Shops that weld steel frames and brackets in small and medium runs struggle to find welders, and their seams vary from shift to shift. They need a floor-standing, six-axis arc welding robot arm. It comes with its wire feeder and torch, and works from a control cabinet that they buy with it.

The arm stands among fixtures, in spatter, dust and grinding grit. An operator changes the work beside it, so it must hold its pose when the power fails, and know that pose when the power returns. If the control fails at full speed, the swivel, shoulder and elbow must still stop close to the ends of their travel. Parts may be renewed afterwards. No welding current may reach the arm's frame. A damaged cable harness must be changed on site without cutting a core.

The product is middle-priced and competes on cost per welded metre. We expect to build 1,500 a year.

| Need | Target or limit |
|---|---|
| Load at the tool face, holder and torch included | 6 kg |
| Reach, swivel axis to wrist centre | at least 1,250 mm |
| Travel | swivel ±150°, wrist bend ±100° or more |
| Speed | swivel, shoulder and elbow 130°/s, wrist axes 300°/s or more |
| Repeatability at the wire | ±0.2 mm |
| Mass with feeder and torch, for a shop crane | at most 180 kg |
| Supply | three-phase 200 V, through the cabinet |
| Torch current | 350 A |
| Shielding gas | 4 bar, Rc 3/8 port |
| Floor fixing | four M16 anchors on a 260 mm square |
| Tool face | ISO 9409-1-40-4-M6 |

# The design

**What the torch asks of six joints**

1. **Reach.** The shoulder stands 180 mm ahead of the swivel axis. The lower arm is 600 mm long, and the wrist centre lies 600 mm ahead of the elbow and 120 mm above it. That reaches 180 + 600 + √(600² + 120²) = 1,392 mm.

2. **Load case.** I take the 6 kg as centred 130 mm ahead of the tool face and 120 mm off its axis, about where a cranked torch holder puts it. With estimated link masses, the shoulder holds 9.81 × (18 × 0.27 + 23 × 0.6 + 9 × 1.0 + 3 × 1.3 + 6 × 1.53) = 400 N m when stretched out level. The elbow holds about 9.81 × (9 × 0.4 + 3 × 0.7 + 6 × 0.93) = 111 N m.

3. **Drives.** Every axis has a bought servo motor with a brake and an absolute encoder. Cycloidal reducers drive the three main axes, where shock loads are high. Light strain wave units drive the wrist.

| Axis | Motor, total ratio | Needed | Rated / peak | Motor speed at axis speed |
|---|---|---|---|---|
| J1 swivel | 750 W, 118 | 544 N m to reach speed in 0.3 s | 224 / 674 N m | 3,330 rpm at 170°/s |
| J2 shoulder | 1.5 kW, 121 | 400 N m held | 412 / 1,029 | 3,030 at 150°/s |
| J3 elbow | 750 W, 121 | 111 held | 167 / 412 | 3,430 at 170°/s |
| J4 roll | 100 W, 104 | 21 held | 23 / 69 | 5,890 at 340°/s |
| J5 bend | 150 W, 91 | 21 held | 29 / 56 | 5,790 at 380°/s |
| J6 twist | 100 W, 50 | 7 held | 11 / 23 | 5,000 at 600°/s |

   J1 turns about 55 kg m² at full reach: 55 × 2.97 / 0.3 = 544 N m. For J4 and J5, 6 kg at √(0.30² + 0.12²) m gives 19 N m, and the wrist adds about 2.

**An arm that folds behind itself**

4. **Elbow drive at the elbow.** A parallel link would leave the 3.2 kg J3 motor at the shoulder and save 3.2 × 9.81 × 0.6 = 19 N m on J2. But a parallelogram locks near its dead points, short of 180°, and this elbow folds through 230°. The link loses, and J2 runs with little in hand.

5. **Base and turret in cast iron, links above in A356-T6.** Weight low down costs little motor torque. The lower arm is a closed box with walls of 7 to 9 mm, hung on the right of the turret. Eight M12 screws hold it to J2: 8 × 50 kN × 0.15 × 0.042 m = 2,500 N m by friction, against a peak of 1,029.

**A wrist without bevel gears**

6. **J6 motor in line with its reducer.** A bevel train through J5 might shorten the wrist by 60 mm and save 3.5 N m there. It would also add a gear mesh whose play shows at the wire. The wrist body is a box around the motor, with the tool face 170 mm from the bend axis.

7. **J5 motor beside its axis.** On the axis, 33 mm of reducer and 119 mm of motor would reach 183 mm from the centreline. A 9 mm toothed belt lets the motor lie across the fork, 165 mm back, and the cover ends at 104 mm.

8. **Torch bent back toward the J6 axis.** The contact tip ends about 20 mm off that axis, so turning the torch moves the seam point little. Dowels clock the reducer outputs, the forearm's joints and the torch holder.

**Stopping a runaway**

9. **J1 to J3 have buffered stops, 0.5 to 1° past their limits.** A J1 runaway carries about 250 J. A urethane tube takes the first part and a 22 mm pin of S355 steel then bends, which should hold the force near 20 kN and spare the iron. J2 has a urethane ring on a steel post, and J3 a ring on a sleeve behind the arm's upper hub. J4 to J6 rely on software limits.

**Cables, current and spatter**

10. **Harness inside where it can be.** It rises through a 39 mm bore in J1, bows over each hub in a steel conduit, and runs inside the lower arm between them. A slack loop in the base is at least 0.89 m long, so 170° of swivel twists it 191° a metre; the cable is rated for 360. Its upper lines end in slim plugs that pass the 26 mm conduit fittings one behind the other.

11. **Feeder on the elbow.** From the floor, the wire would be pushed through a liner along the whole arm. The feeder stands on 8 mm of acetal, which leaves 14 mm of surface path round its foot. Its live screws come up from below in insulating bushes.

12. **Memory.** Two lithium cells on a hatch in the base feed the encoders while the cabinet is off. One holds the count while the other is changed.

**Making it at 1,500 a year**

- Base, turret, arm, housings, motor caps and the fork's covers: sand castings, with 1.5° of draft or more, cores for the rooms and 2 to 4 mm of stock on most milled faces. This volume repays metal patterns, but hardly die-casting tools for pieces this large.
- Flanges, stops, tubes and shafts: turned.
- Pinions and roll gear: 16MnCr5, hobbed and hardened.
- Plates and feeder bracket: laser cut, the bracket then bent.
- Bought: motors, reducers, bearings, seals, belt, conduit, feeder, shock sensor and torch.

**Assembly**

1. Fit the J1 stop to the base and the J1 reducer to the turret. Set the turret on the base, then fit cable tube and J1 motor.
2. Fit the J2 drive and stop, then the lower arm with the J3 stop.
3. Build the elbow housing on the bench and hang it with the J3 buffer between its two dogs.
4. Screw on the neck, with the wrist leads coiled inside, then the fork with a long bit through six holes in its dome.
5. Fit wrist body, J5 drive, belt and J6 unit.
6. Feed in the tested harness from the base, plugs first; close the covers.
7. Fit feeder and torch, and master the axes on their notches and, with the fork's left cover off, J5's pin hole.

**Service**

- The grease plugs of J1 to J4 open to the outside. J5's lies inside the wrist, and J6's behind the torch holder.
- The battery hatch comes out of the bolted-down base. The J1 stop's lower screw is reached through it.

**Check against the brief**

- 6 kg load: to be tested. The sums use 97 % of J2's rating and 91 % of J4's, and leave out cables and hoses, which could take J2 over. Nothing more may ride on the elbow. Link masses must be weighed. With 5 kg allowed for cables and hoses at 0.8 m, J2 holds 400 + 5 × 9.81 × 0.8 = 439 N m when stretched out level. That is 7 % over its reducer's rating, which is a figure for lasting load, and far from the peak of 1,029; its motor can give 4.77 × 121 × 0.8 = 462. J2 keeps its reducer as long as the mean over the hardest weld stays under 412 N m, which must be worked out from the weighed masses. If it doesn't, J2 needs a larger reducer. J4's 21 of 23 N m must be summed again with the torch cable's pull.
- Reach: met, 1,392 mm.
- Travel: met by the joints, ±170° and ±120°. The torch cable will rule out some wrist poses near full bend; to be tested.
- Speed: met by motor speed, 150°/s at the slowest main axis and 340°/s in the wrist.
- Repeatability: to be tested.
- Mass: about 145 kg estimated; a sum by links comes nearer 160. Either meets 180; to be weighed.
- 200 V supply, gas port, anchors and tool face: met, by 200 V motors, an Rc 3/8 union, four 18.5 mm holes on a 260 mm square, and four M6 threads on a 40 mm circle. The gas parts must be ordered for 4 bar. The torch is rated at 350 A.
- Holding and keeping the pose: six brakes and the cells are provided; to be tested. J2's brake must be ordered to hold 439 / 121 = 3.6 N m at the motor.
- Stopping a runaway: not met where J3 folds back. With the lower arm upright it must halt at −135° to clear the hood, 16° before its limit, so there the hood's buffer must stop it. The forces at the J2 and J3 stops must be worked out, and all three stops tested. After a full-speed crash the stop parts are renewed, and the loaded castings and reducers inspected.
- Current kept off the frame: not met in a runaway until the hood has its buffer; the insulation provided is to be tested.
- Harness change: the plugs are small enough to pass the fittings one by one, so no core need be cut; to be tested in the bent fittings, and at the clamp under the deck of a bolted-down base.
- Spatter, dust and grit: not shown. Conduits, covers and shaft seals are there, but the covers have no gaskets in the model; their joints must be sealed, then tried in dust.
- Cost: not costed.

**Trade-offs I accept, and a hazard I don't**

- The conduit loops tighten from 108 mm radius to 98 at the J2 limit and 81 at the J3 limit, so only conduit that flexes to 75 mm will do.
- The J3 stop keeps the forearm off the lower arm only. The controller must keep feeder, torch and belt cover off the turret. If it fails, a runaway elbow or shoulder could drive the live feeder into the earthed motor hood, so the hood needs an insulating buffer where the feeder would land, and must be stouter to carry it: its walls are 4 mm thick and four M5 screws hold it. Both must be sized for elbow and shoulder running away together and tested, and the buffer will cost some backward fold.
- The torch cable hangs outside, and a program must not wind it round the wrist.

I have yet to draw the stouter hood and its buffer in the model that follows. They hold up its release.

design.py (build123d, millimetres) builds the pieces and their assembly, and ends with product, the parts list, where each made piece names the folder of its shop programs. Its other words: bodies: what moves as one, the first standing still; joins: how the copies of a body hold; joints: a tree, each at 0 in the pose drawn; couples: gears, screws, belts and cables; cables: drawn only; order: each copy with the way it comes from, and how far; show: about six seconds of the product at work; stands: false if it is held, hung or bolted down; mounted: what a wall, door or bench holds; yearly: how many are made in a year; spec: the ratings, loads, sizes and flows of such a product; drives: what moves each axis; tools: tool points with their payload; tolerances: datums, sizes and fits that matter, by piece. Part 1 of 5:

FILE: design.py
"""Six-axis arc welding robot, 6 kg payload, with wire feeder and torch.

Every link is drawn in its own frame: X forward, Y to the robot's left, Z up, the origin on its axis.
"""
import functools
import math
from typing import NamedTuple

from build123d import *


YEARLY = 1500

# ---------------------------------------------------------------- axes and pose
SHOULDER_X, SHOULDER_Z = 180, 370
ARM_LENGTH = 600
ROLL_Z = 120  # forearm axis above the elbow axis
BEND_X = 600  # wrist centre ahead of the elbow axis
FLANGE_X = 170  # tool face ahead of the wrist centre
LEAN, FOLD, BEND, TWIST = 17, 13, 40, 80
LIMITS = {"swivel": (-170, 170), "shoulder": (-85, 150), "elbow": (-151, 79), "roll": (-180, 180), "bend": (-120, 120), "twist": (-360, 360)}

FORE, AFT, LEFT, RIGHT, UP, DOWN = (1, 0, 0), (-1, 0, 0), (0, 1, 0), (0, -1, 0), (0, 0, 1), (0, 0, -1)
DRAFT = 1.5
STOCK = 3  # on cast faces that are milled
LEAD = 0.5  # lead-in chamfer of seats and spigots
EDGE_BREAK = 0.5  # on the cut edges that a hand meets, where a piece is too large to be tumbled
PLAY = 0.03  # a spigot is so much smaller than its seat
H7 = 0.02  # the middle of that fit, on the seats of the cycloidal reducers and of the roll flange
SPIGOT_PLAY = 0.13  # off the spigots of the forearm's two bolted seams, and of the trunnion, which finds its place on the bearing
SPOT = 2  # depth of a spot face
BEARING_GRIP = 0.01  # N7 seat of a ball bearing
PITCH = {3: 0.5, 4: 0.7, 5: 0.8, 6: 1, 8: 1.25, 10: 1.5, 12: 1.75}
CLEAR = {3: 3.4, 4: 4.5, 5: 5.5, 6: 6.6, 8: 9, 10: 11, 12: 13.5}
CAP_HEAD = {3: (5.5, 2.5), 4: (7, 3), 5: (8.5, 4), 6: (10, 5), 8: (13, 6), 10: (16, 8), 12: (18, 10)}  # ISO 4762: head, key
BUTTON_HEAD = {3: (5.7, 1.65, 2), 4: (7.6, 2.2, 2.5), 8: (14, 4.4, 5)}  # ISO 7380: head, height, key
DOWEL = {3: 8, 4: 10, 6: 20, 8: 20}  # ISO 2338: length; half of it is pressed in
SLOT_RUN, SLOT_PLAY = 2, 0.02  # a dowel's slot is so much longer than wide, and so much wider than the dowel (F7)
WASHER = {10: (10.5, 20, 2), 12: (13, 24, 2.5)}  # ISO 7089, hardened, under the hub screws
STANDING = (Align.CENTER, Align.CENTER, Align.MIN)
HANGING = (Align.CENTER, Align.CENTER, Align.MAX)


# ---------------------------------------------------------------- drawing aids
def level(z):
    return Plane.XY.offset(z)


def side(y):
    """Sketch plane with coordinates (x, z); it extrudes to the robot's right."""
    return Plane.XZ.offset(-y)


def front(x):
    """Sketch plane with coordinates (y, z); it extrudes forward."""
    return Plane.YZ.offset(x)


def frame(at, out, turn=0):
    """A place whose z points along out."""
    return Location(Plane(at, x_dir=LEFT if out[0] else FORE, z_dir=out)) * Rot(0, 0, turn)


def ring(at, out, pcd, count, start=0):
    return [tuple((frame(at, out, start + 360 * k / count) * Pos(pcd / 2, 0, 0)).position) for k in range(count)]


def polar(radius, angle, centre=(0, 0)):
    return centre[0] + radius * math.cos(math.radians(angle)), centre[1] + radius * math.sin(math.radians(angle))


def tangent(point, centre, radius, hand):
    """Where a line from the point touches the circle."""
    bearing = math.atan2(point[1] - centre[1], point[0] - centre[0])
    return polar(radius, math.degrees(bearing + hand * math.acos(radius / math.dist(point, centre))), centre)


def disc(d, *centres):
    with BuildSketch() as sketch:
        with Locations(*centres or [(0, 0)]):
            Circle(d / 2)
    return sketch.sketch


def panel(u0, u1, v0, v1, radius=0):
    with BuildSketch() as sketch:
        with Locations(((u0 + u1) / 2, (v0 + v1) / 2)):
            Rectangle(u1 - u0, v1 - v0)
        if radius:
            fillet(sketch.vertices(), radius)
    return sketch.sketch


def outline(*corners):
    """A polygon; a third number rounds that corner."""
    points = [corner[:2] for corner in corners]
    clockwise = sum(a[0] * b[1] - a[1] * b[0] for a, b in zip(points, points[1:] + points[:1])) < 0
    with BuildSketch() as sketch:
        Polygon(*(points[::-1] if clockwise else points), align=None)
        for u, v, *radius in corners:
            if radius:
                fillet(sketch.vertices().sort_by_distance((u, v, 0))[0], radius[0])
    return sketch.sketch


def lobe(centre, radius, *corners):
    """Corners, anticlockwise, closed by two tangents and the far side of a circle."""
    points = [corner[:2] for corner in corners]
    start, end = tangent(points[-1], centre, radius, 1), tangent(points[0], centre, radius, -1)
    with BuildSketch() as sketch:
        with BuildLine():
            Polyline(end, *points, start)
            TangentArc(start, end, tangent=Vector(start) - Vector(points[-1]))
        make_face()
        for u, v, *rounding in corners:
            if rounding:
                fillet(sketch.vertices().sort_by_distance((u, v, 0))[0], rounding[0])
    return sketch.sketch


def stadium(u0, r0, u1, r1):
    """Two circles on the first axis and their tangents."""
    angle = math.degrees(math.acos((r0 - r1) / (u1 - u0)))
    with BuildSketch() as sketch:
        with BuildLine():
            nose = ThreePointArc(polar(r1, -angle, (u1, 0)), (u1 + r1, 0), polar(r1, angle, (u1, 0)))
            tail = ThreePointArc(polar(r0, angle, (u0, 0)), (u0 - r0, 0), polar(r0, -angle, (u0, 0)))
            Line(nose @ 1, tail @ 0)
            Line(tail @ 1, nose @ 0)
        make_face()
    return sketch.sketch


def leaning(u0, u1, reach):
    """The section between two cast faces that lean in from the parting, which is the first axis."""
    lean = math.copysign(reach * math.tan(math.radians(DRAFT)), u1 - u0)
    return outline((u0, 0), (u0 + lean, reach), (u1 - lean, reach), (u1, 0), (u1 - lean, -reach), (u0 + lean, -reach))


def cast_disc(d, x0, x1, across):
    """A disc on the X axis that lies in the parting; across is the plane that holds that axis and the pull."""
    with BuildPart() as body:
        extrude(front(x0) * disc(d), x1 - x0)
        extrude(across * leaning(x0, x1, d / 2 + 1), d, both=True, mode=Mode.INTERSECT)
    return body.part


def gear(module, teeth):
    """Involute spur gear of 20 degrees, with a tooth on the first axis."""
    radius, pressure = module * teeth / 2, math.radians(20)
    base, root, tip = radius * math.cos(pressure), radius - 1.25 * module, radius + module

    def half_tooth(r):
        roll = math.acos(min(base / r, 1))
        return math.degrees((math.pi / 2 - BACKLASH) / teeth + math.tan(pressure) - pressure - math.tan(roll) + roll)

    with BuildSketch() as sketch:
        with BuildLine():
            for k in range(teeth):
                middle = 360 * k / teeth
                rising = ThreePointArc(*[polar(r, middle - half_tooth(r)) for r in (root, radius, tip)])
                falling = ThreePointArc(*[polar(r, middle + half_tooth(r)) for r in (tip, radius, root)])
                Line(rising @ 1, falling @ 0)
                Line(falling @ 1, polar(root, middle + 360 / teeth - half_tooth(root)))
        make_face()
    return sketch.sketch


def turned(*profile, mode=Mode.ADD):
    """Revolves corners (r, z) about Z."""
    return revolve(Plane.XZ * outline(*profile), Axis.Z, mode=mode)


def turned_x(*profile, mode=Mode.ADD):
    """Revolves corners (x, r) about X."""
    return revolve(outline(*profile), Axis.X, mode=mode)


def chamfered(profile):
    """Corners of a turned section; a third number chamfers that corner."""
    points = []
    for k, (u, v, *size) in enumerate(profile):
        if not size:
            points.append((u, v))
            continue
        for other in (profile[k - 1], profile[(k + 1) % len(profile)]):
            share = size[0] / math.dist((u, v), other[:2])
            points.append((u + (other[0] - u) * share, v + (other[1] - v) * share))
    return points


class Holes(NamedTuple):
    """Like holes: their mouths, and the way out of the metal."""
    kind: str  # drill, ream, tap, pocket (flat floor) or seat (a fit, with a lead-in)
    mouths: list
    out: tuple
    d: float
    depth: float
    through: bool = False
    fine: float = 0  # pitch of a fine thread

    @property
    def pitch(self):
        return self.fine or PITCH[self.d]

    def places(self, lift=0):
        return [frame(mouth, self.out) * Pos(0, 0, lift) for mouth in self.mouths]

    def lifted(self, lift):
        return [tuple(place.position) for place in self.places(lift)]

    def clearance(self, thickness):
        """The holes of the piece that is screwed onto these threads."""
        return Holes("drill", self.lifted(thickness), self.out, CLEAR[self.d], thickness, True)


def machine(*features):
    """Cuts holes into the piece being built; a blind thread is drilled three pitches deeper."""
    for holes in features:
        r, depth = holes.d / 2, holes.depth + (2 if holes.through else 0)
        mouth = [(r + LEAD, STOCK), (r + LEAD, 0), (r, -LEAD)] if holes.kind == "seat" else [(r, STOCK)]
        floor = [(r, -depth), (0, -depth)]
        if holes.kind == "tap" and not holes.through:
            core, end = r - holes.pitch / 2, depth + 3 * holes.pitch
            floor = [(r, -depth), (core, -depth), (core, -end), (0, -end)]
        with BuildPart(mode=Mode.PRIVATE) as tool:
            turned((0, STOCK), *mouth, *floor)
        add([place * tool.part for place in holes.places()], mode=Mode.SUBTRACT)


def dowel_hole(d, at, out, radius=0, angle=0):
    return Holes("ream", ring(at, out, 2 * radius, 1, angle), out, d, DOWEL[d] / 2 + 1)


class DowelSlot(NamedTuple):
    """Points at the axis of a seat, so that the seat alone centres the link and the dowel only clocks it"""
    place: Location  # of its mouth, with x along it and z out of the metal
    d: float
    depth: float

    @property
    def width(self):
        return self.d + SLOT_PLAY

    def places(self, lift=0):
        return [self.place * Pos(0, 0, lift)]

    def cut(self):
        r = self.width / 2
        for radius, depth, taper in ((r, self.depth, 0), (r + LEAD, 2 * LEAD, 45)):
            extrude(self.place * stadium(-SLOT_RUN / 2, radius, SLOT_RUN / 2, radius), -depth, taper=taper, mode=Mode.SUBTRACT)


class Mark(NamedTuple):
    """A notch across a rim. When the axis stands at zero, one key slides into it and into its fellow on the next link"""
    at: tuple
    out: tuple
    away: tuple
    run: float
    size: float = 3

    def cut(self):
        extrude(Plane(self.at, self.away, self.out) * stadium(0, self.size / 2, self.run, self.size / 2), -self.size, mode=Mode.SUBTRACT)


def rim(part, axis, at):
    """The edges that lie in the plane at that distance along the axis."""
    k = [Axis.X, Axis.Y, Axis.Z].index(axis)
    return [edge for edge in part.edges() if all(abs(tuple(edge @ t)[k] - at) < 0.01 for t in (0, 0.4, 1))]


def milled_face(part, plane):
    """The largest face in that plane."""
    return part.faces().filter_by(plane).filter_by(lambda face: plane.contains(face.center(), 0.01)).sort_by(SortBy.AREA)[-1]


def break_edges(part, *planes):
    chamfer([edge for plane in planes for edge in milled_face(part, plane).outer_wire().edges()], EDGE_BREAK)


# ---------------------------------------------------------------- bought drives
class Motor(NamedTuple):
    name: str
    square: float
    pilot: float
    pcd: float
    screw: int
    flange: float
    shaft: float
    shaft_length: float
    lengths: tuple  # stator, brake, encoder
    grams: tuple  # stator, rotor, brake, encoder
    torque: float  # rated; the peak is three times that


class Reducer(NamedTuple):
    """Depths count from the output face."""
    name: str
    ratio: float
    rated: float
    peak: float
    output: float
    output_pcd: float
    output_count: int
    output_screw: int
    body: float
    back: float
    flange: float
    pcd: float
    count: int
    screw: int
    flange_from: float
    flange_to: float
    length: float
    hub: float  # diameter of the input
    grams: tuple  # case, output, input
    dowel: tuple  # diameter, and radius of its place between two screws of the output
    back_seal: float = 0  # bore of an O-ring in the back face; without one it lies round the spigot
    proud: float = 4  # the output stands so far out of the case

    @property
    def grip(self):
        return self.flange_to - self.flange_from


class Key(NamedTuple):
    """A square parallel key; its top, and that of the hub's keyway, count from the axis."""
    width: float
    top: float
    way: float

    def keyway(self):
        return panel(0, self.way, -self.width / 2, self.width / 2)


LARGE_MOTOR = Motor("AC servo motor 200 V 1.5 kW, 4.77 N m, to 5000 rpm, with shaft seal, 24 V brake and 17 bit absolute encoder", 100, 95, 115, 8, 10, 19, 35, (92, 38, 30), (3100, 1200, 900, 200), 4.77)
MEDIUM_MOTOR = Motor("AC servo motor 200 V 750 W, 2.39 N m, to 6000 rpm, with shaft seal, 24 V brake and 17 bit absolute encoder", 80, 70, 90, 5, 8, 19, 35, (85, 37, 26), (1700, 700, 650, 150), 2.39)
SMALL_MOTOR = Motor("AC servo motor 200 V 100 W, 0.32 N m, to 6000 rpm, with shaft seal, 24 V brake and 17 bit absolute encoder", 40, 30, 46, 3, 6, 8, 25, (55, 30, 22), (330, 110, 190, 50), 0.32)
BEND_MOTOR = Motor("AC servo motor 200 V 150 W, 0.48 N m, to 6000 rpm, with 24 V brake and 17 bit absolute encoder", 40, 30, 46, 3, 6, 8, 25, (67, 30, 22), (400, 140, 190, 50), 0.48)
MOTOR_PILOT = 3
KEYS = {19: Key(6, 12, 12.3), 8: Key(3, 5.2, 5.4)}  # by shaft, as servo motors of these frames have them
SMALL_KEY = KEYS[SMALL_MOTOR.shaft]
SHAFT_FLAT = 3.5  # on an 8 shaft, from the axis
SHAFT_THREADS = {19: (5, 12), 8: (3, 7)}  # in the end of a shaft: thread, depth
SWIVEL_REDUCER = Reducer("cycloidal reducer, hollow unit 50 with centre gear and main bearings, 32.54 to 1, 490 N m",
                         32.54, 490, 1225, 164, 125, 9, 10, 182, 182, 222, 204, 8, 10, 36, 58, 68, 56, (5200, 8000, 1400), (8, 68))
SHOULDER_REDUCER = Reducer("cycloidal reducer, unit 40 with input gear and main bearings, 121 to 1, 412 N m", 121, 412, 1029, 135, 84, 8, 12, 160, 160, 190, 175, 12, 8, 28, 48, 64, 32, (3500, 5550, 250), (8, 48))
ELBOW_REDUCER = Reducer("cycloidal reducer, unit 20 with input gear and main bearings, 121 to 1, 167 N m", 121, 167, 412, 105, 64, 8, 10, 124, 124, 145, 135, 12, 6, 24, 42, 56, 32, (1800, 2720, 180), (8, 38))
ROLL_REDUCER = Reducer("strain wave reducer, hollow unit 25 with crossed roller bearing, 50 to 1, 39 N m", 50, 39, 98, 76, 57, 8, 5, 90, 90, 115, 102, 12, 4, 12, 21, 48, 35, (1400, 480, 190), (4, 32))
BEND_REDUCER = Reducer("strain wave reducer, high-torque unit 17 with crossed roller bearing, 80 to 1, 29 N m", 80, 29, 56, 44, 27, 6, 5, 63, 48, 79, 71, 6, 4, 22, 30, 33, 18, (440, 150, 70), (3, 17.5), 53)
TWIST_REDUCER = Reducer("strain wave reducer, flat unit 17 with crossed roller bearing, 50 to 1, 11 N m", 50, 11, 23, 42, 17, 6, 4, 48, 62, 62, 55, 8, 3, 12, 26, 26, 18, (290, 100, 40), (3, 15.5), 42)
O_RING_CORD, O_RING_GROOVE, O_RING_DEPTH, O_RING_AT = 2, 2.8, 1.6, 5  # behind the flange of a reducer
BACK_CORD, BACK_GROOVE = 1.5, 2
BACKLASH = 0.06  # of the module, off each tooth
SWIVEL_MODULE, SWIVEL_TEETH, SWIVEL_PINION_TEETH = 1.5, 94, 26
ROLL_MODULE, ROLL_TEETH, ROLL_PINION_TEETH = 1, 52, 25
BELT_PITCH, BELT_WIDTH, BELT_TEETH, MOTOR_PULLEY_TEETH, BEND_PULLEY_TEETH, BELT_CENTRES = 3, 9, 140, 28, 32, 165  # HTD 3M
PULLEY_HUB, PULLEY_RIM, PULLEY_FACE = 7.5, 1.2, 10.3
CONDUIT, CONDUIT_THREAD, CONDUIT_BORE = 36, 32, 26  # fittings M32 x 1.5, EN 60423
STOP_D, STOP_SPIGOT_D, STOP_SPIGOT, STOP_FOOT, STOP_FOOT_T = 22, 30, 38, 36, 4  # the post of J2's hard stop
STOP_PAD, STOP_PAD_RUN, STOP_BOSS, STOP_THREAD = 46, 40, 50, 18  # the oval pad round its seat, and the boss of its thread behind the wall
BUFFER_D, BUFFER_LENGTH, STOP_WASHER = 46, 24, (13, 30, 6)  # its urethane ring, under a DIN 7349 washer


class FaceSeal(NamedTuple):
    """An O-ring that lies in a recess between two screwed faces, squeezed by a fifth."""
    bore: float
    cord: float

    @property
    def depth(self):
        return round(0.8 * self.cord, 1)

    def recess(self, at, out):
        return Holes("pocket", [at], out, self.bore + 2 * self.cord, self.depth)


MOTOR_SEALS = {motor: FaceSeal(motor.pilot + 1, 1.5) for motor in (LARGE_MOTOR, MEDIUM_MOTOR, SMALL_MOTOR)}
OUTPUT_SEALS = {SWIVEL_REDUCER: FaceSeal(104, 2), SHOULDER_REDUCER: FaceSeal(62, 2), ELBOW_REDUCER: FaceSeal(44, 2), ROLL_REDUCER: FaceSeal(40, 2)}


def motor_seat(motor, at, out, depth, through=True):
    """The recess of the motor's O-ring, and the pilot's seat under it."""
    recess = MOTOR_SEALS[motor].recess(at, out)
    return recess, Holes("seat", recess.lifted(-recess.depth), out, motor.pilot, depth - recess.depth, through)


def motor_threads(motor, at, out, depth, through=False):
    return Holes("tap", ring(at, out, motor.pcd, 4, 45), out, motor.screw, depth, through)


def case_threads(reducer, at, out, depth, through=False):
    return Holes("tap", ring(at, out, reducer.pcd, reducer.count, 180 / reducer.count), out, reducer.screw, depth, through)


def output_holes(reducer, at, out, depth):
    return Holes("drill", ring(at, out, reducer.output_pcd, reducer.output_count), out, CLEAR[reducer.output_screw], depth, True)


def output_dowel(reducer, at, out):
    """In the link that faces the reducer's output."""
    return dowel_hole(reducer.dowel[0], at, out, reducer.dowel[1], -180 / reducer.output_count)


def output_slot(reducer, at, out):
    """In the link that faces a cycloidal reducer, in whose output the dowel stands."""
    d, radius = reducer.dowel
    return DowelSlot(frame(at, out, -180 / reducer.output_count) * Pos(radius, 0, 0), d, DOWEL[d] / 2 + 1)


def grease_ports(mouths, out, depth):
    return Holes("tap", mouths, out, 10, depth, True, 1)  # for DIN 906 plugs M10 x 1


def grease_way(at, out, d, length, spot, plug=(10, 1)):
    """From the outside to a grease room: spot face, thread of the plug, passage."""
    thread = Holes("tap", [at], out, plug[0], plug[0], fine=plug[1])
    return Holes("pocket", thread.lifted(spot), out, 20, spot), thread, Holes("drill", [at], out, d, length)


def stop_seat(at, out, d, spigot, foot, thread):
    """Spot face, seat of the post's spigot, and the thread under it."""
    seat = Holes("seat", [at], out, d, spigot + 1)
    return Holes("pocket", seat.lifted(STOCK), out, foot + 2, STOCK), seat, Holes("tap", seat.lifted(-seat.depth), out, 12, thread, True)


def conduit_port(at, depth):
    return Holes("pocket", [at], RIGHT, 48, SPOT), Holes("tap", [(at[0], at[1] + SPOT, at[2])], RIGHT, CONDUIT_THREAD, depth, True, 1.5)


# ---------------------------------------------------------------- base
FOOT, FOOT_HEIGHT, ANCHOR_SQUARE, FOOT_PIN = 320, 20, 260, (98, 140)
BASE_D, BASE_HEIGHT, BASE_BORE = 312, 164, 286
DECK_UNDER, DECK_TOP, SWIVEL_Z = 90, 104, 108  # the J1 carrier stands at SWIVEL_Z
BOX_X, BOX_HALF, BOX_HEIGHT, BOX_WALL = -270, 107, 104, 14
STOP_RADIUS, STOP_Z, DOG_HALF = 212, 120, 10  # the turret's dog meets the buffer half a degree past each limit of J1
STOP_RIB_X, STOP_RIB_HALF, STOP_RIB_R, STOP_UNDER = -120, 65, 42, 70  # the buttress from the round body to the stop pin, and its boss under the roof
PIN_D, PIN_SPIGOT, PIN_DEPTH, PIN_FILLET, PIN_HEIGHT = 22, 40, 42, 8, 80
PIN_BUFFER_BORE, PIN_BUFFER_D, PIN_WASHER = 21.5, 50, (8.4, 24, 2)  # a urethane tube is stretched over the whole pin, under an ISO 7093 washer
TUBE_D, TUBE_BORE, TUBE_FLANGE, TUBE_FLANGE_T, TUBE_PCD, TUBE_LENGTH, TUBE_GROOVE_Z = 45, 39, 68, 4, 57, 127, 8
DECK_SEAT = DECK_UNDER + SPOT
BUNDLE_D, BUNDLE_BAND, BUNDLE_LEG, BUNDLE_LEG_T = 32, 2.3, 25, 1.8  # the clamp of the harness under the deck
LOOP_R, LOOP_FROM, LOOP_LEAD, LOOP_BEND = 118, 235, 50, 49  # from that clamp a slack loop runs round the base and curls up into the tube
BUNDLE_AT = (*polar(LOOP_LEAD, LOOP_FROM - 90, polar(LOOP_R, LOOP_FROM)), DECK_UNDER)
FLOOR_Z, FLOOR_T, FLOOR_EAR, FLOOR_PCD = 6, 3, 22, 306  # the loop slides on it
HATCH_AT, HATCH, HATCH_WINDOW, HATCH_SCREWS, HATCH_CORNER = (-206, 103, 60), (114, 68), (94, 54), (104, 36), 10  # over the encoder cells, wholly behind the rear anchor
DRAIN_AT, DRAIN_Y, DRAIN_D, DRAIN_RIB = (-10, 147, 99), 47, 6, 10  # old grease leaves J1 under its carrier

ANCHORS = [(i * ANCHOR_SQUARE / 2, j * ANCHOR_SQUARE / 2, FOOT_HEIGHT) for i in (-1, 1) for j in (-1, 1)]
CARRIER_HOLES = output_holes(SWIVEL_REDUCER, (0, 0, DECK_SEAT), DOWN, SWIVEL_Z - DECK_SEAT + 6)
TUBE_THREADS = Holes("tap", ring((0, 0, DECK_SEAT), DOWN, TUBE_PCD, 3), DOWN, 4, 9)
PIN_SEAT = Holes("seat", [(-STOP_RADIUS, 0, STOP_Z)], UP, PIN_SPIGOT, PIN_DEPTH)
PIN_SCREW_HOLE = Holes("drill", [(-STOP_RADIUS, 0, STOP_UNDER)], DOWN, CLEAR[8], STOP_Z - PIN_DEPTH - STOP_UNDER, True)  # on a bolted-down base a key reaches it through the hatch
BASE_STOP = (Holes("pocket", PIN_SEAT.lifted(SPOT), UP, PIN_BUFFER_D + 4, SPOT), PIN_SEAT, Holes("pocket", PIN_SCREW_HOLE.lifted(STOP_UNDER), DOWN, 20, STOP_UNDER), PIN_SCREW_HOLE)
FLOOR_EARS = [hand * angle for angle in (25, 115) for hand in (-1, 1)]
FLOOR_THREADS = Holes("tap", [(*polar(FLOOR_PCD / 2, angle), FLOOR_Z) for angle in FLOOR_EARS], DOWN, 4, 9)
FLOOR_SEATS = Holes("pocket", FLOOR_THREADS.lifted(FLOOR_Z), DOWN, FLOOR_EAR + 8, FLOOR_Z)
CARRIER_SLOT = output_slot(SWIVEL_REDUCER, (0, 0, SWIVEL_Z), UP)
SWIVEL_DRAIN = grease_way(DRAIN_AT, LEFT, 10.5, DRAIN_AT[1] - DRAIN_Y + DRAIN_D / 2, 7, (12, 1.5))
HATCH_WALL = HATCH_AT[1] - BOX_HALF + BOX_WALL
HATCH_THREADS = Holes("tap", [(HATCH_AT[0] + i * HATCH_SCREWS[0] / 2, HATCH_AT[1], HATCH_AT[2] + j * HATCH_SCREWS[1] / 2) for i in (-1, 1) for j in (-1, 1)], LEFT, 4, HATCH_WALL, True)
BUNDLE_THREAD = Holes("tap", ring(BUNDLE_AT, DOWN, 2 * BUNDLE_LEG, 1, 180 - LOOP_FROM), DOWN, 5, DECK_TOP - DECK_UNDER, True)
PLATE_THREADS = Holes("tap", [(BOX_X, y, z) for y in (-96, 96) for z in (11, 94)], AFT, 5, 12)
DECK_VENTS = Holes("drill", ring((0, 0, DECK_TOP), UP, 232, 6), UP, 7, DECK_TOP - DECK_UNDER, True)
BASE_MARK = Mark((0, BASE_BORE / 2 + 4, BASE_HEIGHT), UP, LEFT, 12)
BASE_HOLES = (
    Holes("pocket", CARRIER_HOLES.lifted(2), DOWN, 20, 2), CARRIER_HOLES,
    Holes("pocket", [(0, 0, DECK_UNDER)], DOWN, TUBE_FLANGE + 4, 2), TUBE_THREADS,
    Holes("seat", [(0, 0, DECK_SEAT)], DOWN, TUBE_D, SWIVEL_Z - DECK_SEAT + 6, True),
    Holes("ream", [(i * FOOT_PIN[0], -i * FOOT_PIN[1], 0) for i in (-1, 1)], DOWN, 12, FOOT_HEIGHT, True),
    Holes("drill", [(x, y, 0) for x, y, _ in ANCHORS], DOWN, 18.5, FOOT_HEIGHT, True),  # for M16 anchors
    Holes("pocket", ANCHORS, UP, 34, SPOT),
    Holes("seat", [(0, 0, SWIVEL_Z + 3)], UP, SWIVEL_REDUCER.output + H7, 3), OUTPUT_SEALS[SWIVEL_REDUCER].recess((0, 0, SWIVEL_Z), UP),
    Holes("drill", [(DRAIN_AT[0], DRAIN_Y, SWIVEL_Z)], UP, DRAIN_D, SWIVEL_Z - DRAIN_AT[2]), *SWIVEL_DRAIN,
    *BASE_STOP, PLATE_THREADS, HATCH_THREADS, BUNDLE_THREAD, FLOOR_SEATS, FLOOR_THREADS,
)


def connector_box():
    """The buttress on its roof ties the stop pin into the round body."""
    inside = [(STOP_RIB_X, hand * STOP_RIB_HALF, 10) for hand in (-1, 1)]
    with BuildPart() as box:
        extrude(level(-STOCK) * panel(BOX_X - 2 * STOCK, 0, -BOX_HALF, BOX_HALF), BOX_HEIGHT + STOCK)
        draft(box.faces().filter_by(Axis.Z, reverse=True), level(-STOCK), DRAFT)
        fillet(ShapeList(rim(box, Axis.Z, BOX_HEIGHT)).filter_by(Axis.X), 8)
        extrude(level(BOX_HEIGHT) * lobe((-STOP_RADIUS, 0), STOP_RIB_R, *inside), STOP_Z + SPOT - BOX_HEIGHT, taper=3)
        roof = box.faces().filter_by(Axis.Z).sort_by(Axis.Z)[-2]
        fillet(roof.inner_wires().edges(), 8)
    return box.part


def base_blank():
    """Foot, round body and connector box, with the open well of the J1 reducer."""
    well, boss = BASE_BORE / 2, SWIVEL_REDUCER.output / 2 + 10
    with BuildPart() as blank:
        extrude(level(-STOCK) * disc(BASE_D), BASE_HEIGHT + 2 * STOCK, taper=DRAFT)
        extrude(level(-STOCK) * panel(-FOOT / 2, FOOT / 2, -FOOT / 2, FOOT / 2, 20), FOOT_HEIGHT + STOCK, taper=DRAFT)
        fillet([edge for edge in rim(blank, Axis.Z, FOOT_HEIGHT) if edge.length > FOOT], 3)
        add(connector_box())
        fillet(ShapeList(rim(blank, Axis.Z, STOP_Z + SPOT)).sort_by(Axis.X)[-1], 6)
        turned((0, SWIVEL_Z + 3 + STOCK), (boss, SWIVEL_Z + 3 + STOCK), (boss + 2, DECK_TOP, 4), (well - 2, DECK_TOP, 5),
               (well, BASE_HEIGHT + STOCK), (0, BASE_HEIGHT + STOCK), mode=Mode.SUBTRACT)
        extrude(level(DECK_TOP - 2) * panel(DRAIN_AT[0] - DRAIN_RIB, DRAIN_AT[0] + DRAIN_RIB, boss - 4, well + 4), DRAIN_AT[2] + DRAIN_RIB + 2 - DECK_TOP, taper=20)
    return blank.part


def base_room():
    """The cable space under the deck, open below and behind"""
    with BuildPart() as room:
        turned((0, -2 * STOCK), (BASE_BORE / 2 + 3, -2 * STOCK), (BASE_BORE / 2, DECK_UNDER, 8), (0, DECK_UNDER))
        extrude(front(BOX_X - 3 * STOCK) * panel(BOX_WALL - BOX_HALF, BOX_HALF - BOX_WALL, BOX_WALL - 2, DECK_UNDER - 1, 8), 190)
        extrude(level(DECK_UNDER) * disc(2 * STOP_RIB_R, (-STOP_RADIUS, 0)), STOP_UNDER - SPOT - DECK_UNDER, taper=25, mode=Mode.SUBTRACT)
        fillet(room.edges(Select.LAST).filter_by(GeomType.CIRCLE).sort_by(Axis.Z)[-1], 6)
    return room.part


def hatch_outline(size, grow=0):
    (x, y, z), u, v = HATCH_AT, size[0] / 2 + grow, size[1] / 2 + grow
    return side(y) * panel(x - u, x + u, z - v, z + v, HATCH_CORNER)


def make_base():
    with BuildPart() as base:
        add(base_blank())
        add(base_room(), mode=Mode.SUBTRACT)
        extrude(panel(BOX_X, FOOT, -FOOT, FOOT), BASE_HEIGHT, mode=Mode.INTERSECT)
        break_edges(base, level(0), level(BASE_HEIGHT), front(BOX_X))
        extrude(level(SWIVEL_Z + 3) * disc(SWIVEL_REDUCER.flange - 20), 2 * STOCK, mode=Mode.SUBTRACT)
        extrude(hatch_outline(HATCH, 1), -BOX_WALL, mode=Mode.SUBTRACT)
        extrude(hatch_outline(HATCH_WINDOW), BOX_WALL, mode=Mode.SUBTRACT)
        machine(DECK_VENTS, *BASE_HOLES)
        CARRIER_SLOT.cut()
        BASE_MARK.cut()
    return base.part


CABLE_TUBE_SECTION = chamfered([(TUBE_BORE / 2, -TUBE_FLANGE_T, 1.5), (TUBE_FLANGE / 2, -TUBE_FLANGE_T, LEAD), (TUBE_FLANGE / 2, 0),
                                ((TUBE_D - PLAY) / 2, 0), ((TUBE_D - PLAY) / 2, TUBE_LENGTH - 4), (TUBE_D / 2 - 1.5, TUBE_LENGTH), (TUBE_BORE / 2, TUBE_LENGTH, LEAD)])
CABLE_TUBE_HOLES = Holes("drill", ring((0, 0, -TUBE_FLANGE_T), DOWN, TUBE_PCD, 3), DOWN, CLEAR[4], TUBE_FLANGE_T, True)


def o_ring_groove(d, z):
    revolve(Plane.XZ * panel(d / 2 - O_RING_DEPTH, d / 2 + 1, z - O_RING_GROOVE / 2, z + O_RING_GROOVE / 2), Axis.Z, mode=Mode.SUBTRACT)


def make_cable_tube():
    """Keeps the harness out of the grease of J1"""
    with BuildPart() as tube:
        turned(*CABLE_TUBE_SECTION)
        o_ring_groove(TUBE_D, TUBE_GROOVE_Z)
        machine(CABLE_TUBE_HOLES)
    return tube.part


STOP_TOP = STOP_FOOT_T + BUFFER_LENGTH
STOP_SECTION = chamfered([(6.25, -STOP_SPIGOT), ((STOP_SPIGOT_D - PLAY) / 2, -STOP_SPIGOT, LEAD), ((STOP_SPIGOT_D - PLAY) / 2, 0), (STOP_FOOT / 2, 0, LEAD), (STOP_FOOT / 2, STOP_FOOT_T, LEAD),
                          (STOP_D / 2, STOP_FOOT_T), (STOP_D / 2, STOP_TOP, LEAD), (6.25, STOP_TOP)])


def make_stop_sleeve():
    """Carries the buffer of J2. Its spigot is stouter than its post, so that in a crash the post bends and the turret stays whole"""
    with BuildPart() as sleeve:
        turned(*STOP_SECTION)
    return sleeve.part


PIN_ROOT = (PIN_D / 2 + PIN_FILLET, -PIN_FILLET)  # where the fillet runs out
PIN_SECTION = chamfered([(0, -PIN_DEPTH), ((PIN_SPIGOT - PLAY) / 2, -PIN_DEPTH, 1), ((PIN_SPIGOT - PLAY) / 2, -PIN_FILLET, LEAD), PIN_ROOT, (PIN_D / 2, 0), (PIN_D / 2, PIN_HEIGHT, 1), (0, PIN_HEIGHT)])
PIN_THREADS = Holes("tap", [(0, 0, PIN_HEIGHT)], UP, 8, 12), Holes("tap", [(0, 0, -PIN_DEPTH)], DOWN, 8, 15)


def make_stop_pin():
    """The hard stop of J1. Up to a fifth of full speed its buffer alone stops the arm. In a runaway at full speed and reach (250 J) the buffer gives 7 mm
    and the mild pin bends 15 degrees, 14 mm more, which holds the force to 20 kN: 45 MPa in the buttress, 130 in the dog. Pin and buffer are then renewed"""
    with BuildPart() as pin:
        turned(*PIN_SECTION)
        Torus(PIN_ROOT[0], PIN_FILLET, mode=Mode.SUBTRACT)
        machine(*PIN_THREADS)
    return pin.part


def make_base_floor():
    """Shuts the cable space, and keeps the slack loop off the foundation"""
    with BuildPart() as floor:
        with BuildSketch(level(FLOOR_Z)):
            Circle(BASE_BORE / 2)
            for angle in FLOOR_EARS:
                add(stadium(0, FLOOR_EAR / 2, FLOOR_PCD / 2, FLOOR_EAR / 2), rotation=angle)
        extrude(amount=-FLOOR_T)
        machine(FLOOR_THREADS.clearance(FLOOR_T))
    return floor.part


PLATE_T = 6
PLATE_X = BOX_X - PLATE_T


class Socket(NamedTuple):
    """A keyed box receptacle to MIL-DTL-5015."""
    at: tuple  # (y, z)
    flange: float
    holes: float
    screw: int
    barrel: float
    tail: float
    contacts: tuple  # in rings, from the middle

    @property
    def threads(self):
        return Holes("tap", [(PLATE_X, self.at[0] + i * self.holes / 2, self.at[1] + j * self.holes / 2) for i in (-1, 1) for j in (-1, 1)], AFT, self.screw, PLATE_T, True)


# Shells 36 and 28, so that neither plug fits the other's socket
SOCKETS = MOTOR_SOCKET, ENCODER_SOCKET = Socket((-56, 50), 63.5, 49.2, 4, 57, 52, (1, 6, 16, 24)), Socket((20, 50), 50.8, 39.7, 3, 44.5, 41, (1, 6, 12, 18))
USER_SOCKET, GAS_PORT, EARTH_POINT = (70, 70), (70, 30), (-14, 78)
BOARD_SIZE, BOARD_T, BOARD_HOLES, BOARD_PLUG, STANDOFF = (88, 44), 1.6, [(-39.5, 0), (39.5, 0)], (30, 0), 10
CELLS, CELL_PINS, CELL_PEG, CELL_PEG_D = [(-4, 9.5), (-4, -9.5)], 52, (23.25, -6), 2.64  # holders for two AA cells
USER_THREAD = Holes("tap", [(PLATE_X, *USER_SOCKET)], AFT, 20, PLATE_T, True, 1)
GAS_THREAD = Holes("tap", [(PLATE_X, *GAS_PORT)], AFT, 16, PLATE_T, True, 1)
EARTH_THREAD = Holes("tap", [(BOX_X, *EARTH_POINT)], FORE, 5, PLATE_T, True)
STANDOFF_THREADS = Holes("tap", [(HATCH_AT[0] + u, HATCH_AT[1], HATCH_AT[2] + v) for u, v in BOARD_HOLES], RIGHT, 3, PLATE_T, True)


def connector_plate_blank():
    with BuildPart() as plate:
        extrude(front(PLATE_X) * panel(1 - BOX_HALF, BOX_HALF - 1, 2, BOX_HEIGHT - 2, 8), PLATE_T)
        for socket in SOCKETS:
            extrude(front(PLATE_X) * disc(socket.tail + 1, socket.at), PLATE_T, mode=Mode.SUBTRACT)
    return plate.part


def make_connector_plate():
    with BuildPart() as plate:
        add(connector_plate_blank())
        machine(PLATE_THREADS.clearance(PLATE_T), MOTOR_SOCKET.threads, ENCODER_SOCKET.threads, USER_THREAD, GAS_THREAD, EARTH_THREAD)
    return plate.part


def battery_hatch_blank():
    with BuildPart() as hatch:
        extrude(hatch_outline(HATCH), -PLATE_T)
    return hatch.part


def make_battery_hatch():
    """Comes out of the bolted-down base with the battery board on it"""
    with BuildPart() as hatch:
        add(battery_hatch_blank())
        machine(HATCH_THREADS.clearance(PLATE_T), STANDOFF_THREADS)
    return hatch.part


def make_battery_board():
    """Feeds the absolute encoders while the cabinet is off"""
    with BuildPart() as board:
        extrude(panel(-BOARD_SIZE[0] / 2, BOARD_SIZE[0] / 2, -BOARD_SIZE[1] / 2, BOARD_SIZE[1] / 2), BOARD_T)
        extrude(disc(3.2, *BOARD_HOLES), BOARD_T, mode=Mode.SUBTRACT)
        extrude(disc(CELL_PEG_D, *[(u + hand * CELL_PEG[0], v + hand * CELL_PEG[1]) for u, v in CELLS for hand in (-1, 1)]), BOARD_T, mode=Mode.SUBTRACT)
    return board.part


# ---------------------------------------------------------------- turret
TURRET_Z = SWIVEL_Z + SWIVEL_REDUCER.flange_to
TABLE_D, TABLE_EDGE, TABLE_TOP, GEAR_ROOM_TOP = 310, 186, 206, 194
TUB_BACK, TUB_FRONT, TUB_HALF, TUB_CORNER, TUB_TOP, TUB_WALL = -150, 44, 73, 48, 270, 13
SWIVEL_MOTOR_AT = (-SWIVEL_MODULE * (SWIVEL_TEETH + SWIVEL_PINION_TEETH) / 2, 0, 216)
DRUM_R, DRUM_RIGHT, DRUM_LEFT, DRUM_RING_D, DRUM_RING_Y, DRUM_CAP_Y, DRUM_ROOM = 116, -70, 52, 212, -86, 56, 152
PEDESTAL_BACK, PEDESTAL_FRONT = 54, 128
SHOULDER_Y, SHOULDER_MOTOR_Y = -104, -19  # output face of the reducer, face of the motor
SHOULDER_SEAT_Y = SHOULDER_Y + SHOULDER_REDUCER.flange_to
SHOULDER_STOP_R, STOP_OVERRUN = 120, 1  # a lug of the arm meets the buffer so many degrees past each limit of J2
SHOULDER_STOP_ANGLE = -90 - sum(LIMITS["shoulder"]) / 2
SHOULDER_STOP_AT = polar(SHOULDER_STOP_R, SHOULDER_STOP_ANGLE, (SHOULDER_X, SHOULDER_Z))
TURRET_PORT = (84, DRUM_RIGHT, 232)
SEAL_D, SEAL_WIDTH = 62, 8
EYE_X, EYE_Z, EYES, EYE_RIDGE = 105, 475, (-46, 28), 36  # with J2 at -13, J3 at 60 and J5 at 0 the robot hangs level from them, and stands on its foot
TURRET_CLAMP_AT, TURRET_CLAMP_TURN, TURRET_CLAMP_D, TURRET_CLAMP_LEG = (37, 0, 227), -100, 28, 32  # ends the twist of J1 in the harness
SHOULDER_CAP_D, SHOULDER_CAP_FLANGE, SHOULDER_CAP_PCD, SHOULDER_CAP_HEIGHT = 168, 196, 184, 92
CAP_WALL, CAP_FLANGE_T, CAP_TAPER = 4, 7, 5
HEAD_SEAT_T, HEAD_SEAT_D, HEAD_SEAT_OUT = 5.5, 32, 11  # under each M5 head the flange is milled to that thickness, in an arc centred so far outside the screw


def on_shoulder(y):
    return (SHOULDER_X, y, SHOULDER_Z)


SWIVEL_CASE_THREADS = case_threads(SWIVEL_REDUCER, (0, 0, TURRET_Z), DOWN, 21)
TURRET_CLAMP_THREAD = Holes("tap", ring(TURRET_CLAMP_AT, UP, 2 * TURRET_CLAMP_LEG, 1, TURRET_CLAMP_TURN), UP, 5, 11)
SWIVEL_MOTOR_THREADS = motor_threads(MEDIUM_MOTOR, SWIVEL_MOTOR_AT, UP, 11)
HOOD_THREADS = Holes("tap", [(x, y, TUB_TOP) for x in (TUB_BACK + TUB_CORNER, TUB_FRONT - TUB_CORNER) for y in (6 - TUB_HALF, TUB_HALF - 6)], UP, 5, 12)
SWIVEL_GREASE = grease_ports([(0, y, TABLE_TOP) for y in (-83, 83)], UP, TABLE_TOP - GEAR_ROOM_TOP)
EYE_THREADS = Holes("tap", [(EYE_X, y, EYE_Z) for y in EYES], UP, 10, 20)
SHOULDER_CASE_THREADS = case_threads(SHOULDER_REDUCER, on_shoulder(SHOULDER_SEAT_Y), RIGHT, 18)
SHOULDER_STOP = stop_seat((SHOULDER_STOP_AT[0], DRUM_RING_Y + STOCK, SHOULDER_STOP_AT[1]), RIGHT, STOP_SPIGOT_D, STOP_SPIGOT, STOP_FOOT, STOP_THREAD)
PEDESTAL_WALL_Y, STOP_BOSS_Y = DRUM_RIGHT + 16, SHOULDER_STOP[2].mouths[0][1] + STOP_THREAD  # inner face of the wall behind the stop, and the end of its boss
SHOULDER_WALL = SHOULDER_MOTOR_Y - SHOULDER_Y - SHOULDER_REDUCER.length - 2
SHOULDER_MOTOR_THREADS = motor_threads(LARGE_MOTOR, on_shoulder(SHOULDER_MOTOR_Y), LEFT, 12)  # blind: the grease room lies behind
SHOULDER_GREASE = grease_way((SHOULDER_X, SHOULDER_MOTOR_Y - 11, SHOULDER_Z + DRUM_R - STOCK), UP, 8, DRUM_R - LARGE_MOTOR.pilot / 2 + 2, STOCK)
TURRET_MARKS = BASE_MARK._replace(at=(*BASE_MARK.at[:2], TURRET_Z), out=DOWN), Mark((SHOULDER_X + SHOULDER_REDUCER.flange / 2, DRUM_RING_Y, SHOULDER_Z), RIGHT, FORE, 14)
SHOULDER_CAP_THREADS = Holes("tap", ring(on_shoulder(DRUM_CAP_Y), LEFT, SHOULDER_CAP_PCD, 4, 45), LEFT, 5, 12)
TURRET_HOLES = (
    Holes("seat", [(0, 0, TURRET_Z)], DOWN, SWIVEL_REDUCER.back + H7, GEAR_ROOM_TOP - TURRET_Z), SWIVEL_CASE_THREADS,
    *motor_seat(MEDIUM_MOTOR, SWIVEL_MOTOR_AT, UP, 4, False), Holes("pocket", [SWIVEL_MOTOR_AT], UP, 46, 39), SWIVEL_MOTOR_THREADS,
    Holes("seat", [(0, 0, SWIVEL_MOTOR_AT[2])], UP, SEAL_D, SEAL_WIDTH + 1), Holes("pocket", [(0, 0, SWIVEL_MOTOR_AT[2])], UP, TUBE_D + 4, 22, True),
    HOOD_THREADS, Holes("pocket", EYE_THREADS.lifted(STOCK), UP, 28, STOCK), EYE_THREADS,
    Holes("pocket", [on_shoulder(DRUM_RING_Y)], RIGHT, SHOULDER_REDUCER.flange + 2, SHOULDER_SEAT_Y - DRUM_RING_Y),
    Holes("seat", [on_shoulder(SHOULDER_SEAT_Y)], RIGHT, SHOULDER_REDUCER.back + H7, SHOULDER_MOTOR_Y - SHOULDER_WALL - SHOULDER_SEAT_Y), SHOULDER_CASE_THREADS,
    *SHOULDER_STOP, *conduit_port(TURRET_PORT, 15),
    Holes("pocket", [on_shoulder(SHOULDER_MOTOR_Y + STOCK)], LEFT, 136, STOCK), *motor_seat(LARGE_MOTOR, on_shoulder(SHOULDER_MOTOR_Y), LEFT, SHOULDER_WALL),
    SHOULDER_MOTOR_THREADS, *SHOULDER_GREASE, SHOULDER_CAP_THREADS,
)


def drafted(profile, right, left, edge):
    """A body cast on the parting y = 0, with rounded edges."""
    with BuildPart() as body:
        extrude(side(0) * profile, -right, taper=DRAFT)
        extrude(side(0) * profile, -left, taper=DRAFT)
        fillet(rim(body, Axis.Y, right) + rim(body, Axis.Y, left), edge)
    return body.part

def tub_outline():
    corners = [(x, hand * TUB_HALF, TUB_CORNER) for x, hand in ((TUB_BACK + 1, -1), (TUB_FRONT + 34, -1), (TUB_FRONT + 34, 1), (TUB_BACK + 1, 1))]
    return outline((TUB_BACK - 1, 0), *corners)


def turret_blank():
    """Table, motor tub, and the shoulder drum on its leaning pedestal, with the ridge of the eyes and a gusset that is the dog of J1."""
    centre = (SHOULDER_X, SHOULDER_Z)
    with BuildPart() as blank:
        turned((0, 0), (TABLE_D / 2, 0), (TABLE_D / 2, TABLE_EDGE, 5), (115, TABLE_TOP - 2, 20), (0, TABLE_TOP + 3))
        extrude(level(TURRET_Z + 5) * tub_outline(), TUB_TOP - TURRET_Z)
        fillet(blank.edges(Select.NEW), 4)
        extrude(Plane.ZY * leaning(TURRET_Z - 2 * STOCK, TUB_TOP + STOCK + 1, TABLE_D), TABLE_D, both=True, mode=Mode.INTERSECT)
        add(drafted(lobe(centre, DRUM_R, (PEDESTAL_BACK, TABLE_EDGE - 8), (PEDESTAL_FRONT, TABLE_EDGE - 8)), DRUM_RIGHT, DRUM_LEFT, 5))
        extrude(side(DRUM_RIGHT) * disc(DRUM_RING_D, centre), DRUM_RIGHT - DRUM_RING_Y + STOCK, taper=DRAFT)
        extrude(frame(on_shoulder(DRUM_LEFT), LEFT) * disc(SHOULDER_CAP_FLANGE + 2), DRUM_CAP_Y + STOCK - DRUM_LEFT, taper=DRAFT)
        pad = Pos(SHOULDER_STOP_AT) * Rot(0, 0, SHOULDER_STOP_ANGLE + 90) * stadium(-STOP_PAD_RUN / 2, STOP_PAD / 2, STOP_PAD_RUN / 2, STOP_PAD / 2)
        extrude(side(DRUM_RIGHT) * pad, DRUM_RIGHT - DRUM_RING_Y - 1, taper=DRAFT)
        add(drafted(panel(EYE_X - EYE_RIDGE / 2, EYE_X + EYE_RIDGE, EYE_Z - EYE_RIDGE - 10, EYE_Z + STOCK, 7), DRUM_RIGHT + 6, DRUM_LEFT - 6, 3))
        add(drafted(panel(PEDESTAL_FRONT - 10, STOP_RADIUS + 14, TURRET_Z + 2, SHOULDER_Z - DRUM_R + 12, 6), -DOG_HALF, DOG_HALF, 2))
    return blank.part


def turret_room():
    """Tub, cable way through the pedestal, motor room and the rough reducer bore"""
    centre, floor = (SHOULDER_X, SHOULDER_Z), SWIVEL_MOTOR_AT[2] - 4
    with BuildPart() as room:
        extrude(level(floor) * panel(TUB_BACK + 7, TUB_FRONT - 5, TUB_WALL - TUB_HALF, TUB_HALF - TUB_WALL, 36), TUB_TOP + 2 * STOCK - floor)
        extrude(level(floor) * panel(SWIVEL_MOTOR_AT[0] - 41, SWIVEL_MOTOR_AT[0] + 41, -41, 41, 12), 4 + STOCK, mode=Mode.SUBTRACT)
        extrude(level(floor) * disc(SEAL_D + 10), 4 + STOCK, mode=Mode.SUBTRACT)
        extrude(side(DRUM_LEFT - 10) * outline((10, 220), (50, 220), (62, 214), (134, 214, 8), (168, 250, 8), (96, 294, 8), (68, 294, 8), (66, 262, 6), (10, 262)), DRUM_LEFT - 10 - PEDESTAL_WALL_Y)
        extrude(side(PEDESTAL_WALL_Y) * disc(STOP_BOSS, SHOULDER_STOP_AT), PEDESTAL_WALL_Y - STOP_BOSS_Y, taper=DRAFT, mode=Mode.SUBTRACT)
        extrude(side(DRUM_LEFT - 10) * outline((80, 270), (150, 245), (200, 320), (130, 370)), DRUM_LEFT - SHOULDER_MOTOR_Y - 16)
        extrude(level(floor) * disc(14, TURRET_CLAMP_THREAD.mouths[0][:2]), TURRET_CLAMP_AT[2] - floor, mode=Mode.SUBTRACT)
        extrude(side(SHOULDER_MOTOR_Y + STOCK) * disc(DRUM_ROOM, centre), SHOULDER_MOTOR_Y - DRUM_CAP_Y - STOCK)
        extrude(side(DRUM_LEFT - 14) * disc(2 * DRUM_R - 26, centre), DRUM_LEFT - 16)
        for d, y in ((LARGE_MOTOR.pilot, 0), (SHOULDER_REDUCER.back, SHOULDER_MOTOR_Y - SHOULDER_WALL), (SHOULDER_REDUCER.flange, SHOULDER_SEAT_Y)):
            extrude(side(y - STOCK) * disc(d - 2 * STOCK, centre), y - DRUM_RING_Y + STOCK)
    return room.part


def make_turret():
    with BuildPart() as turret:
        add(turret_blank())
        add(turret_room(), mode=Mode.SUBTRACT)
        split(bisect_by=level(TURRET_Z))
        extrude(level(TUB_TOP) * panel(TUB_BACK - 5, TUB_FRONT + 2, -TUB_HALF - 5, TUB_HALF + 5), 2 * STOCK, mode=Mode.SUBTRACT)
        extrude(level(SWIVEL_MOTOR_AT[2]) * panel(SWIVEL_MOTOR_AT[0] - 42, SWIVEL_MOTOR_AT[0] + 42, -42, 42, 10), 2 * STOCK, mode=Mode.SUBTRACT)
        extrude(level(SWIVEL_MOTOR_AT[2]) * disc(SEAL_D + 12), 2 * STOCK, mode=Mode.SUBTRACT)
        for y, way in ((DRUM_RING_Y, 1), (DRUM_CAP_Y, -1)):
            extrude(side(y) * disc(DRUM_RING_D + 4, (SHOULDER_X, SHOULDER_Z)), way * 2 * STOCK, mode=Mode.SUBTRACT)
        break_edges(turret, level(TURRET_Z), side(DRUM_RING_Y), side(DRUM_CAP_Y))
        chamfer(milled_face(turret, level(TUB_TOP)).outer_wire().edges().sort_by(Axis.X)[:-1], EDGE_BREAK)
        machine(*TURRET_HOLES, SWIVEL_GREASE, TURRET_CLAMP_THREAD)
        for mark in TURRET_MARKS:
            mark.cut()
    return turret.part


HOOD_HEIGHT, HOOD_HALF = 190, 60


def motor_hood_blank():
    """Covers the J1 motor and the harness where it leaves the cable tube."""
    with BuildPart() as hood:
        extrude(level(TUB_TOP - 2) * panel(TUB_BACK + 2, TUB_FRONT - 2, -HOOD_HALF, HOOD_HALF, 36), HOOD_HEIGHT + 2, taper=DRAFT)
        fillet(rim(hood, Axis.Z, TUB_TOP + HOOD_HEIGHT), 14)
        extrude(level(TUB_TOP - 2) * panel(TUB_BACK, TUB_FRONT, -TUB_HALF, TUB_HALF, TUB_CORNER), CAP_FLANGE_T + 2, taper=DRAFT)
        fillet(hood.edges(Select.NEW), 2)
        extrude(level(TUB_TOP - 2) * panel(TUB_BACK + 2 + CAP_WALL, TUB_FRONT - 2 - CAP_WALL, CAP_WALL - HOOD_HALF, HOOD_HALF - CAP_WALL, 36 - CAP_WALL),
                HOOD_HEIGHT + 2 - CAP_WALL, taper=DRAFT, mode=Mode.SUBTRACT)
        fillet(rim(hood, Axis.Z, TUB_TOP + HOOD_HEIGHT - CAP_WALL), 14 - CAP_WALL)
    return hood.part


HOOD_HOLES = Holes("drill", HOOD_THREADS.mouths, DOWN, CLEAR[5], CAP_FLANGE_T, True)
HOOD_SEATS = [(x, y + math.copysign(HEAD_SEAT_OUT, y)) for x, y, _ in HOOD_HOLES.mouths]


def make_motor_hood():
    with BuildPart() as hood:
        add(motor_hood_blank())
        split(bisect_by=level(TUB_TOP))
        extrude(level(TUB_TOP + HEAD_SEAT_T) * disc(HEAD_SEAT_D, *HOOD_SEATS), STOCK, mode=Mode.SUBTRACT)
        machine(HOOD_HOLES)
    return hood.part


def cap_blank(d, flange, height):
    """A tapered motor cap, standing on its flange."""
    r, top = d / 2, d / 2 - height * math.tan(math.radians(CAP_TAPER))
    with BuildPart() as cap:
        turned((r - CAP_WALL + 1, -2), (flange / 2, -2), (flange / 2 - 0.5, CAP_FLANGE_T), (r, CAP_FLANGE_T, 2), (top, height, 12), (0, height),
               (0, height - CAP_WALL), (top - CAP_WALL, height - CAP_WALL, 12 - CAP_WALL))
    return cap.part


def cap_holes(pcd, screw):
    return Holes("drill", ring((0, 0, 0), DOWN, pcd, 4, 45), DOWN, CLEAR[screw], CAP_FLANGE_T, True)


SHOULDER_CAP_SEATS = [(x, y) for x, y, _ in cap_holes(SHOULDER_CAP_PCD + 2 * HEAD_SEAT_OUT, 5).mouths]


def make_shoulder_cap():
    with BuildPart() as cap:
        add(cap_blank(SHOULDER_CAP_D, SHOULDER_CAP_FLANGE, SHOULDER_CAP_HEIGHT))
        split(bisect_by=level(0))
        extrude(level(HEAD_SEAT_T) * disc(HEAD_SEAT_D, *SHOULDER_CAP_SEATS), STOCK, mode=Mode.SUBTRACT)
        machine(cap_holes(SHOULDER_CAP_PCD, 5))
    return cap.part


class Pinion(NamedTuple):
    module: float
    teeth: int
    face: float
    hub: float
    length: float
    bore: float
    screw: int

    @property
    def section(self):
        tip = self.module * (self.teeth + 2) / 2
        return chamfered([(self.bore / 2, 0, LEAD), (tip, 0), (tip, self.face), (self.hub / 2, self.face), (self.hub / 2, self.length, LEAD), (self.bore / 2, self.length, LEAD)])

    @property
    def thread(self):
        return Holes("tap", [(self.hub / 2, 0, (self.face + self.length) / 2)], FORE, self.screw, (self.hub - self.bore) / 2, True)


SWIVEL_PINION = Pinion(SWIVEL_MODULE, SWIVEL_PINION_TEETH, 14, 34, 33, MEDIUM_MOTOR.shaft, 5)
ROLL_PINION = Pinion(ROLL_MODULE, ROLL_PINION_TEETH, 10, 21, 21, SMALL_MOTOR.shaft, 4)


def pinion(sizes):
    with BuildPart() as wheel:
        turned(*sizes.section)
        extrude(gear(sizes.module, sizes.teeth), sizes.length, mode=Mode.INTERSECT)
        extrude(KEYS[sizes.bore].keyway(), sizes.length, mode=Mode.SUBTRACT)
        machine(sizes.thread)
    return wheel.part


def make_swivel_pinion():
    return pinion(SWIVEL_PINION)


# ---------------------------------------------------------------- lower arm
ARM_HUB_R, ARM_TOP_R, ARM_WAIST_R = 90, 76, 1900
ARM_OUTER, ARM_PARTING, ARM_INNER, ARM_WALL, ARM_TAPER, ARM_EDGE = -168, -120, -88, 7, 3, 10
ELBOW_Y, ARM_SKIRT_Y = -116, -102  # output face of the J3 reducer, and the skirt round it
HARNESS_FROM, HARNESS_TO, HARNESS_HALF, HARNESS_Y, HARNESS_T = 135, 505, 44, -172, 6
ARM_PORTS = (175, 465)
HARNESS_THREADS = Holes("tap", [(x, HARNESS_Y, z) for x in (-36, 36) for z in (149, 263, 377, 491)], RIGHT, 4, ARM_OUTER + ARM_WALL - HARNESS_Y, True)
SHOULDER_HUB_HOLES = output_holes(SHOULDER_REDUCER, (0, ARM_OUTER + 3, 0), RIGHT, SHOULDER_Y - ARM_OUTER - 3)
ELBOW_HUB_HOLES = output_holes(ELBOW_REDUCER, (0, ARM_OUTER + 3, ARM_LENGTH), RIGHT, ELBOW_Y - ARM_OUTER - 3)
HUB_GREASE = grease_ports([(0, ARM_OUTER, z) for z in (0, ARM_LENGTH)], RIGHT, 12)
CLIP_FOOT, CLIP_REACH, CLIP_HEIGHT, CLIP_EYE = 6, 32, 18.8, 24
CLIP_THREADS = Holes("tap", [(0, -101, ARM_PORTS[0] + 18), (0, -119, ARM_PORTS[1] - 18)], RIGHT, 6, 8, True)
CLIP_SEATS = Holes("pocket", CLIP_THREADS.lifted(2), RIGHT, 12, 2)
ARM_HUBS = ((SHOULDER_REDUCER, 0, SHOULDER_Y, ARM_INNER), (ELBOW_REDUCER, ARM_LENGTH, ELBOW_Y, ARM_SKIRT_Y))
HUB_SLOTS = [output_slot(reducer, (0, y, z), LEFT) for reducer, z, y, skirt in ARM_HUBS]
